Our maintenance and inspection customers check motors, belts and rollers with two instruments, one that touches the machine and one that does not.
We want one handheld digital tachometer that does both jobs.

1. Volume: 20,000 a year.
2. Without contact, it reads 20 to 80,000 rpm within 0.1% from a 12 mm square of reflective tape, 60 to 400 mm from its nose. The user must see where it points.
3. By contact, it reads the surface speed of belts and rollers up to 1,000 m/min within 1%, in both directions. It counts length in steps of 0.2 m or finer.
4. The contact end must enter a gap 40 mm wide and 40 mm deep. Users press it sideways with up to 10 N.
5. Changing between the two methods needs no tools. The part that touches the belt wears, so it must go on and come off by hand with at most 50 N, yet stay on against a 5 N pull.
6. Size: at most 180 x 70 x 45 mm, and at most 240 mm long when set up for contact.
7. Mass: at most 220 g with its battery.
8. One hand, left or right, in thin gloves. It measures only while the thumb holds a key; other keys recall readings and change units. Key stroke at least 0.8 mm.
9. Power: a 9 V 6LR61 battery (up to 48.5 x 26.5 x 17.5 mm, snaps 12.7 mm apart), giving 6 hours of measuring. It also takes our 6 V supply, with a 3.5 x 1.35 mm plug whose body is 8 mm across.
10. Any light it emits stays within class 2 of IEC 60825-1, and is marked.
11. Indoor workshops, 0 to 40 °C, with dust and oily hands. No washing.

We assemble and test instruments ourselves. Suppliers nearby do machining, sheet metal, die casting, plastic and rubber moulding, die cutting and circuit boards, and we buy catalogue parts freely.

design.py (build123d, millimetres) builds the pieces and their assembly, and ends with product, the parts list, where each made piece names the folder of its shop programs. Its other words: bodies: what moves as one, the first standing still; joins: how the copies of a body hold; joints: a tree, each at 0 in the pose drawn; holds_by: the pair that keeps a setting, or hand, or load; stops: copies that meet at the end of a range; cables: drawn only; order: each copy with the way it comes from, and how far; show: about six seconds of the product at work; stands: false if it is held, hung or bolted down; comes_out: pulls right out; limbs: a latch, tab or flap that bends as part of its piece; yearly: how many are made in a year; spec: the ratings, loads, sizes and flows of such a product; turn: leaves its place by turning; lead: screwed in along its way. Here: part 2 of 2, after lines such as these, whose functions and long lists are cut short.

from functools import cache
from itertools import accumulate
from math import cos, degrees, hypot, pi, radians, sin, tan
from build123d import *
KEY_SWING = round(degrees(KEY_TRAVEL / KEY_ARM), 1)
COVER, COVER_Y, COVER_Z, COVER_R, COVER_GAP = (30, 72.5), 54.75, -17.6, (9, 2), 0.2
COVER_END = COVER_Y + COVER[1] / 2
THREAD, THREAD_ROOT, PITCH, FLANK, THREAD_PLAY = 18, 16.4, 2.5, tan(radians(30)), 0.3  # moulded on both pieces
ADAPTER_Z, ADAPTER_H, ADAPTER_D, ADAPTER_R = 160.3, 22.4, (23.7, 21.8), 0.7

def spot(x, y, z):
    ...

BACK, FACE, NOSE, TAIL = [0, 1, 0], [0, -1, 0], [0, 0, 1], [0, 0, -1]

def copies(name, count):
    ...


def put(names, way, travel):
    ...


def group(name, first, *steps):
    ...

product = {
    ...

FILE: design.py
    # grip, tyre and pills join their pieces in the mould; the board is stacked face up, and the front shell lowered over it
    # all leads are soldered to the board before its frame goes on, and the snap is fed through the rear shell's window
    "order": [
        {"put": ["Front shell-1"]}, put("Grip-1", FACE, 25), put("Warning label-1", FACE, 10), put("Window-1", BACK, 25),
        group("board", "Board-1", put("DC socket-1", BACK, 10), put("Display frame-1", FACE, 10), put("Backlight-1", FACE, 12),
              put(["Connector strip-1", "Display cushion-1"], FACE, 10), put("Display-1", FACE, 10),
              group("keypad", "Keypad-1", put(copies("Contact pill", 3), BACK, 5)), put("@keypad", FACE, 10)),
        put("@board", BACK, 25), put(copies("Board screw", 4), BACK, 15),
        group("optics", "Optics holder-1", put(["Laser module-1", "Phototransistor-1"], TAIL, 15), put("Lens-1", NOSE, 8),
              put("Nose ring-1", NOSE, 5)), put("@optics", BACK, 20),
        group("rear", "Rear shell-1", put("Insert-1", BACK, 12), put(copies("Battery pad", 2), BACK, 30)), put("@rear", BACK, 25),
        put(copies("Case screw", 4), BACK, 35),
        group("battery", "Battery-1", put("Battery snap-1", NOSE, 6)), put("@battery", BACK, 30),
        {"put": ["Battery cover-1"], "turn": {"at": spot(0, COVER_END, COVER_Z - 3), "axis": [1, 0, 0], "angle": 15}, "path": [[0, 1.5, -4], [0, 15, 0]]},
        put("Cover screw-1", BACK, 12),
        group("shaft", "Shaft-1", put("Drive pin-1", FACE, 10), put("O-ring-1", NOSE, 8)),
        group("cartridge", "Bearing sleeve-1", put(["Bearing outer ring-2", "Bearing inner ring-2"], NOSE, 14),
              put(["Bearing outer ring-1", "Bearing inner ring-1"], TAIL, 8), put("@shaft", NOSE, 30),
              put("Clip-1", [-1, 0, 0], 12), group("rotor", "Rotor-1", put(copies("Reflector", 2), TAIL, 5)), put("@rotor", TAIL, 6)),
        group("adapter", "Adapter body-1", put("@cartridge", NOSE, 32)), {**put("@adapter", NOSE, 12), "lead": PITCH, "at": [0, 0, ADAPTER_Z]},
        group("wheel", "Wheel-1", put("Tyre-1", NOSE, 10)), put("@wheel", NOSE, 25)],
    "show": [{"move": {"measure": KEY_SWING}, "seconds": 0.5}, {"light": True, "seconds": 0.5},
             {"move": {"spin": 1440}, "seconds": 3, "steady": True}, {"move": {"measure": 0}, "seconds": 0.4},
             {"move": {"memory": KEY_SWING}, "seconds": 0.4}, {"move": {"memory": 0}, "seconds": 0.4},
             {"move": {"mode": KEY_SWING}, "seconds": 0.4}, {"move": {"mode": 0}, "seconds": 0.4}],
    "stands": False,
    "spec": {"size": [59, 40, 212], "volts": 9, "watts": 0.4,
             "loads": [{"on": "Tyre-1", "newtons": 10, "way": FACE}, {"on": "Wheel-1", "newtons": 30, "way": TAIL}]},
}
